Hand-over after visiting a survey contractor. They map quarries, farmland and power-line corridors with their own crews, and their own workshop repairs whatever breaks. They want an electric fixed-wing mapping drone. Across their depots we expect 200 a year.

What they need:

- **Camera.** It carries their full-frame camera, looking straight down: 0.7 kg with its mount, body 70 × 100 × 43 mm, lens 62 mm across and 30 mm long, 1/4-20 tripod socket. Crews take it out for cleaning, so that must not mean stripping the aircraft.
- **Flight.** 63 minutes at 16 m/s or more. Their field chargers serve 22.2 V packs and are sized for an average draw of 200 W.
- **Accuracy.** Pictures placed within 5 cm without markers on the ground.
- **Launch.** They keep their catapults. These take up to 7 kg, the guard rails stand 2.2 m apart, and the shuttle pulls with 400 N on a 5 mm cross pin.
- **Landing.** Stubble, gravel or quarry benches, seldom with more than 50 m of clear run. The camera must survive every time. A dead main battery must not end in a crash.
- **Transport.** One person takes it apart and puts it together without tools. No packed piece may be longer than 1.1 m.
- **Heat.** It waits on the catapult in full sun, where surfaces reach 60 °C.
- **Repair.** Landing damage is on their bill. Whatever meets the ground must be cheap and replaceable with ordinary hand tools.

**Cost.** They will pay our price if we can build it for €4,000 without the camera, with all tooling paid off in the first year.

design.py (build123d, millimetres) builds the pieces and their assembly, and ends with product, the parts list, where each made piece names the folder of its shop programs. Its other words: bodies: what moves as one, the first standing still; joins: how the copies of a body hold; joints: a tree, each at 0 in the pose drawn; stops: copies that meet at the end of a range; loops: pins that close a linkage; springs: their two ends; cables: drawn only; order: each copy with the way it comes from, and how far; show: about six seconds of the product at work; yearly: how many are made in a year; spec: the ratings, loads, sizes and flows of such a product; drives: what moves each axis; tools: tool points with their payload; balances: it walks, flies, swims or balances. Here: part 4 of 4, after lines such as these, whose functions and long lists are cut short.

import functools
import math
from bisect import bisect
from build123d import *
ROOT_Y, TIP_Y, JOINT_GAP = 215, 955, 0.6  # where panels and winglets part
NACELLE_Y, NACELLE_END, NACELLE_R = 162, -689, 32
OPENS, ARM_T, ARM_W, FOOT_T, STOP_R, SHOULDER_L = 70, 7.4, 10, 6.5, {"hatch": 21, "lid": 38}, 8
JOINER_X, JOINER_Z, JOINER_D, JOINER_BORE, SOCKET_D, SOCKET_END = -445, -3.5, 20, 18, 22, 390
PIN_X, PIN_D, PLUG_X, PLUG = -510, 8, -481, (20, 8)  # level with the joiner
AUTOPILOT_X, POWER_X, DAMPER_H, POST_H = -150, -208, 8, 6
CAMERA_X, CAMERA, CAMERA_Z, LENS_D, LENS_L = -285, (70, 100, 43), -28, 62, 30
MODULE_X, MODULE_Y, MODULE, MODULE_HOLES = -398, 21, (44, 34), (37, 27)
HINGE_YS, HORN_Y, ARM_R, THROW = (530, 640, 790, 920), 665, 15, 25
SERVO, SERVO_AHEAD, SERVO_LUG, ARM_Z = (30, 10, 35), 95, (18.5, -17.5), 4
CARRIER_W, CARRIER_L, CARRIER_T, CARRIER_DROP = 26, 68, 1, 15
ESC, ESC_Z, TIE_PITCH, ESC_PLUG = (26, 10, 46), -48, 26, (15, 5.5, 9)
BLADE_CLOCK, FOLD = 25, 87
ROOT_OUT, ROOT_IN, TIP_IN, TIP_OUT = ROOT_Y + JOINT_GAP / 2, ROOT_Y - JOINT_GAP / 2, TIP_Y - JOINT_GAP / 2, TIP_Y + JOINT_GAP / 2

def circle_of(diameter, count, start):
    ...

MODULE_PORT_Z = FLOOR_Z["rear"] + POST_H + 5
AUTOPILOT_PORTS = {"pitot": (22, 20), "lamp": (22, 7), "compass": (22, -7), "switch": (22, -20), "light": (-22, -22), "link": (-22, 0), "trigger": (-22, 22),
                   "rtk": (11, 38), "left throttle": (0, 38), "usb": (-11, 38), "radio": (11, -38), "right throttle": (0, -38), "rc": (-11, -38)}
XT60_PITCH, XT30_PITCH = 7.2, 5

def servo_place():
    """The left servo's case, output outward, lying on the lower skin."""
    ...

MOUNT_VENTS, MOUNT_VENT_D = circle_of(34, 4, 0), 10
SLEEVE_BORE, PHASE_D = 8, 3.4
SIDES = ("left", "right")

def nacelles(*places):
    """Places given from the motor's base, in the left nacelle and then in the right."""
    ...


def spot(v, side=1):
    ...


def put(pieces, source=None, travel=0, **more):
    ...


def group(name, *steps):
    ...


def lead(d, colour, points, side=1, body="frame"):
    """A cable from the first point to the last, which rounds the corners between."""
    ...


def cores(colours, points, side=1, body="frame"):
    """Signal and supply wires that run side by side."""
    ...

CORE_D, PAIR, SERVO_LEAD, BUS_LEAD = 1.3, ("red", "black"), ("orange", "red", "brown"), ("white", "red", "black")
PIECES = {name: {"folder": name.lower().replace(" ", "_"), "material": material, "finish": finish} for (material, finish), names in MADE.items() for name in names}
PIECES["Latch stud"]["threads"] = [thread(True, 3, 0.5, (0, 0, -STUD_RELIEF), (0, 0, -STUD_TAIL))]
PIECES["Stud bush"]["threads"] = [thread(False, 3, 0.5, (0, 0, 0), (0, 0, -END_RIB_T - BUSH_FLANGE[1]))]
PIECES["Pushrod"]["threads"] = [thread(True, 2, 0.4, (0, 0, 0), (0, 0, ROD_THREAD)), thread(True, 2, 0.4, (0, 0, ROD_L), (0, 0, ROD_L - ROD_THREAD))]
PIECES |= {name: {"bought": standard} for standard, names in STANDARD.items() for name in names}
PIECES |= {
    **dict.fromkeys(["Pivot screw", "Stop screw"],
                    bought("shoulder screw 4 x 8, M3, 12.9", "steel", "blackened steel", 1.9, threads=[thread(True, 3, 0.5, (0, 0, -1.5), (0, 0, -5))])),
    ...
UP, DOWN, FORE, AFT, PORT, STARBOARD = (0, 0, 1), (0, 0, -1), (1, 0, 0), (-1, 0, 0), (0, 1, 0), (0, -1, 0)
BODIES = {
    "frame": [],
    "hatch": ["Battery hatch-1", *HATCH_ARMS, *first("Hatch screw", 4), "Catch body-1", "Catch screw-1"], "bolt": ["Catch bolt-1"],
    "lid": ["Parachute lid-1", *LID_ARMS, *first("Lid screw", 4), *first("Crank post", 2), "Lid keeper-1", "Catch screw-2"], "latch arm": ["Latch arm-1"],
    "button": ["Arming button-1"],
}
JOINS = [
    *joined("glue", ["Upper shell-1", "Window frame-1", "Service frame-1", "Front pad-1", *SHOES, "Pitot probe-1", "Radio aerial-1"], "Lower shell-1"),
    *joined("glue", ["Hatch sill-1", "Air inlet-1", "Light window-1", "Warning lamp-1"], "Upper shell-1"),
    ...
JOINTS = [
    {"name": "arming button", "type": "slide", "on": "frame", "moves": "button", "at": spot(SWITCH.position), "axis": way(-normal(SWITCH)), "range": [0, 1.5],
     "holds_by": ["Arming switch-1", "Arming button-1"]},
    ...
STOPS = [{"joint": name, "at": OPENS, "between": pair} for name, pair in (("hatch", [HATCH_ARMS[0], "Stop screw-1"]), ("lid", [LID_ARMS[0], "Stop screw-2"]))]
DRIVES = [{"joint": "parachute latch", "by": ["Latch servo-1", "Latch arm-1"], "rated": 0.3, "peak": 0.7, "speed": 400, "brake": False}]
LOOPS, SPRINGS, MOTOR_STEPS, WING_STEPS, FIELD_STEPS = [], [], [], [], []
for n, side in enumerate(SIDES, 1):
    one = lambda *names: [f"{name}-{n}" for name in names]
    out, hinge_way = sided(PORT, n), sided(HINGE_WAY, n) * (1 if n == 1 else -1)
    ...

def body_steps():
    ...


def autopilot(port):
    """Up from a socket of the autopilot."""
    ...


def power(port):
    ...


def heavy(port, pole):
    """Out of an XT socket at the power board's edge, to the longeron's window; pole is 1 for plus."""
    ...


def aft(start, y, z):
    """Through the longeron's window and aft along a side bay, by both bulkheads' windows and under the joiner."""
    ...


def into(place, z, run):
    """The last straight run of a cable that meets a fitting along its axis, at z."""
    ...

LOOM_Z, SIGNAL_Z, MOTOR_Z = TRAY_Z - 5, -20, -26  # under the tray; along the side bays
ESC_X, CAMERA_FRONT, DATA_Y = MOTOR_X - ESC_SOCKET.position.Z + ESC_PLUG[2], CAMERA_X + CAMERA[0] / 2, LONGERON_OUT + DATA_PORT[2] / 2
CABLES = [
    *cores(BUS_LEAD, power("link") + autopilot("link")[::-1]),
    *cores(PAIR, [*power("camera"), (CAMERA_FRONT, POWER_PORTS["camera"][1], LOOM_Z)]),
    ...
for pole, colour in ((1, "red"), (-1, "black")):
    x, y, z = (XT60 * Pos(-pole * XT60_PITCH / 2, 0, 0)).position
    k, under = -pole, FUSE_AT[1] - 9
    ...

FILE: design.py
for n, (side, sign, port) in enumerate(zip(SIDES, (1, -1), ("rtk", "radio")), 1):
    # The loop lets motor and controller come out of the nacelle as far as their plug.
    to_controller = lambda rise, shift: [*[(x, sign * y, z + rise) for x, y, z in ((-505, 92, -14), (-552, 96, -2), (-552, 130, -2), (-496, 130, -3), (-496, NACELLE_Y, -4), (-540, NACELLE_Y, -8))],
                                         (ESC_X, sign * (NACELLE_Y + shift), ESC[1] / 2 - CARRIER_DROP)]
    CABLES += [
        lead(3.4, "red", aft(heavy(f"{side} motor", 1), sign * 90, MOTOR_Z) + to_controller(0, XT30_PITCH / 2)),
        lead(3.4, "black", aft(heavy(f"{side} motor", -1), sign * 85, MOTOR_Z) + to_controller(-3.5, -XT30_PITCH / 2)),
        lead(1.5, "white", aft(autopilot(f"{side} throttle"), sign * 81, SIGNAL_Z) + to_controller(2.6, -6)),
        *cores(SERVO_LEAD, [*aft(power(f"{side} servo"), sign * 96, SIGNAL_Z), (PLUG_X, sign * 130, JOINER_Z), (PLUG_X, sign * (ROOT_IN - 9), JOINER_Z)]),
        *cores(SERVO_LEAD, [(PLUG_X, ROOT_OUT + 9, JOINER_Z), (PLUG_X, 330, -4), (-495, 400, -4), (-588, 600, -3.5), (-594, 628, -3.5), *into(servo_place() * Pos(8, 2, 0), -SERVO[2], 6)], n, f"{side} wing"),
        *cores(BUS_LEAD, [*autopilot(port), (AUTOPILOT_X + AUTOPILOT_PORTS[port][0], sign * 72, LOOM_Z), (-230, sign * 76, -36), (-360, sign * 76, -36), (MODULE_X, sign * 74, MODULE_PORT_Z + 2),
                         (MODULE_X, sign * 62, MODULE_PORT_Z), (MODULE_X, sign * (MODULE_Y + MODULE[1] / 2), MODULE_PORT_Z)]),
    ]
    for start, (u, v), colour in zip((10, 2, 6), circle_of(SLEEVE_BORE / 2, 3, 0), ("red", "yellow", "black")):
        u += MOUNT_VENTS[0][0]
        phase = [(start, -10, ESC_Z + ESC[2] / 2), (start, -10, -21), (u, v, -12), (u, v, 0), (u - 2, v, 3.5)]
        CABLES.append(lead(PHASE_D, colour, [nacelles(Pos(p))[n - 1].position for p in phase]))

product = {
    "name": "Twin-motor flying-wing mapping drone",
    "yearly": 200,
    "balances": True,
    "pieces": PIECES,
    "bodies": BODIES,
    "joins": JOINS,
    "joints": JOINTS,
    "stops": STOPS,
    "loops": LOOPS,
    "springs": SPRINGS,
    "drives": DRIVES,
    "tools": [{"on": "Camera-1", "at": spot((CAMERA_X, 0, CAMERA_Z - LENS_L)), "payload_kg": 0.7}],
    # Rails. Battery 22.2 V, 42 A peak: XT60, 60 A fuse and 12 AWG to the power board's XT60, through its shunt, and by XT30 plugs at both ends of 14 AWG to each 40 A controller;
    # three phase leads to each motor, which at full throttle and standing turns 9200 rpm with 0.35 N m on 18 A, or 21 A on a fresh pack.
    # Power board, five 2 A converters, each proof against a short: 6 V to each elevon servo (1.2 A, by XH socket and root connector); 7.6 V to the camera (0.8 A); 7.6 V through a diode
    # to the latch servo (1.2 A); 5 V by the link cable to the autopilot, which passes 0.9 A on to RTK receiver, radio, compass, pitot, lamp and light strip.
    # Backup pack 6 V: float-charged from the latch's converter, measured by the autopilot, and switched to the latch's rail only while armed. At 1.4 A it gives the servo 5.1 V.
    # Autopilot: 3.3 V 0.3 A from a converter that needs 3.8 V and gets 4.8 even then, so that it still opens the parachute. It logs to a card; its USB and the camera's go to the data port.
    # Its output processor gives the three servo pulses (link cable) and both throttle pulses; the camera's trigger and exposure pulse share one lead.
    # The arming switch enables the throttle buffer, so opening it stops both motors. Servos read their own potentiometers; the motors have no encoder and no mechanical brake.
    "cables": CABLES,
    "order": [group("centre body", *body_steps(), *MOTOR_STEPS, put("Joiner-1", PORT, SOCKET_END + ROOT_Y + 10)), *WING_STEPS,
              group("body with left wing", *FIELD_STEPS[0]), *FIELD_STEPS[1]],
    "show": [
        {"move": {"left propeller": 1080, "right propeller": 1080, "left servo": 20, "right servo": 20}, "seconds": 1.2, "steady": True},
        {"move": {"left propeller": 2160, "right propeller": 2160, "left servo": -THROW, "right servo": THROW}, "seconds": 1.2, "steady": True},
        {"move": {"left propeller": 3240, "right propeller": 3240, "left servo": THROW, "right servo": -THROW}, "seconds": 1.2, "steady": True},
        {"move": {"left propeller": 3600, "right propeller": 3600, "left servo": 0, "right servo": 0}, "seconds": 0.8},
        {"move": {"parachute latch": 90, **{f"{side} blade {k}": FOLD for side in SIDES for k in (1, 2)}}, "seconds": 0.8},
        {"move": {"lid": OPENS}, "seconds": 0.8},
    ],
    "spec": {"grams": 5500, "volts": 22.2, "watts": 200, "run_hours": 1.05},
}
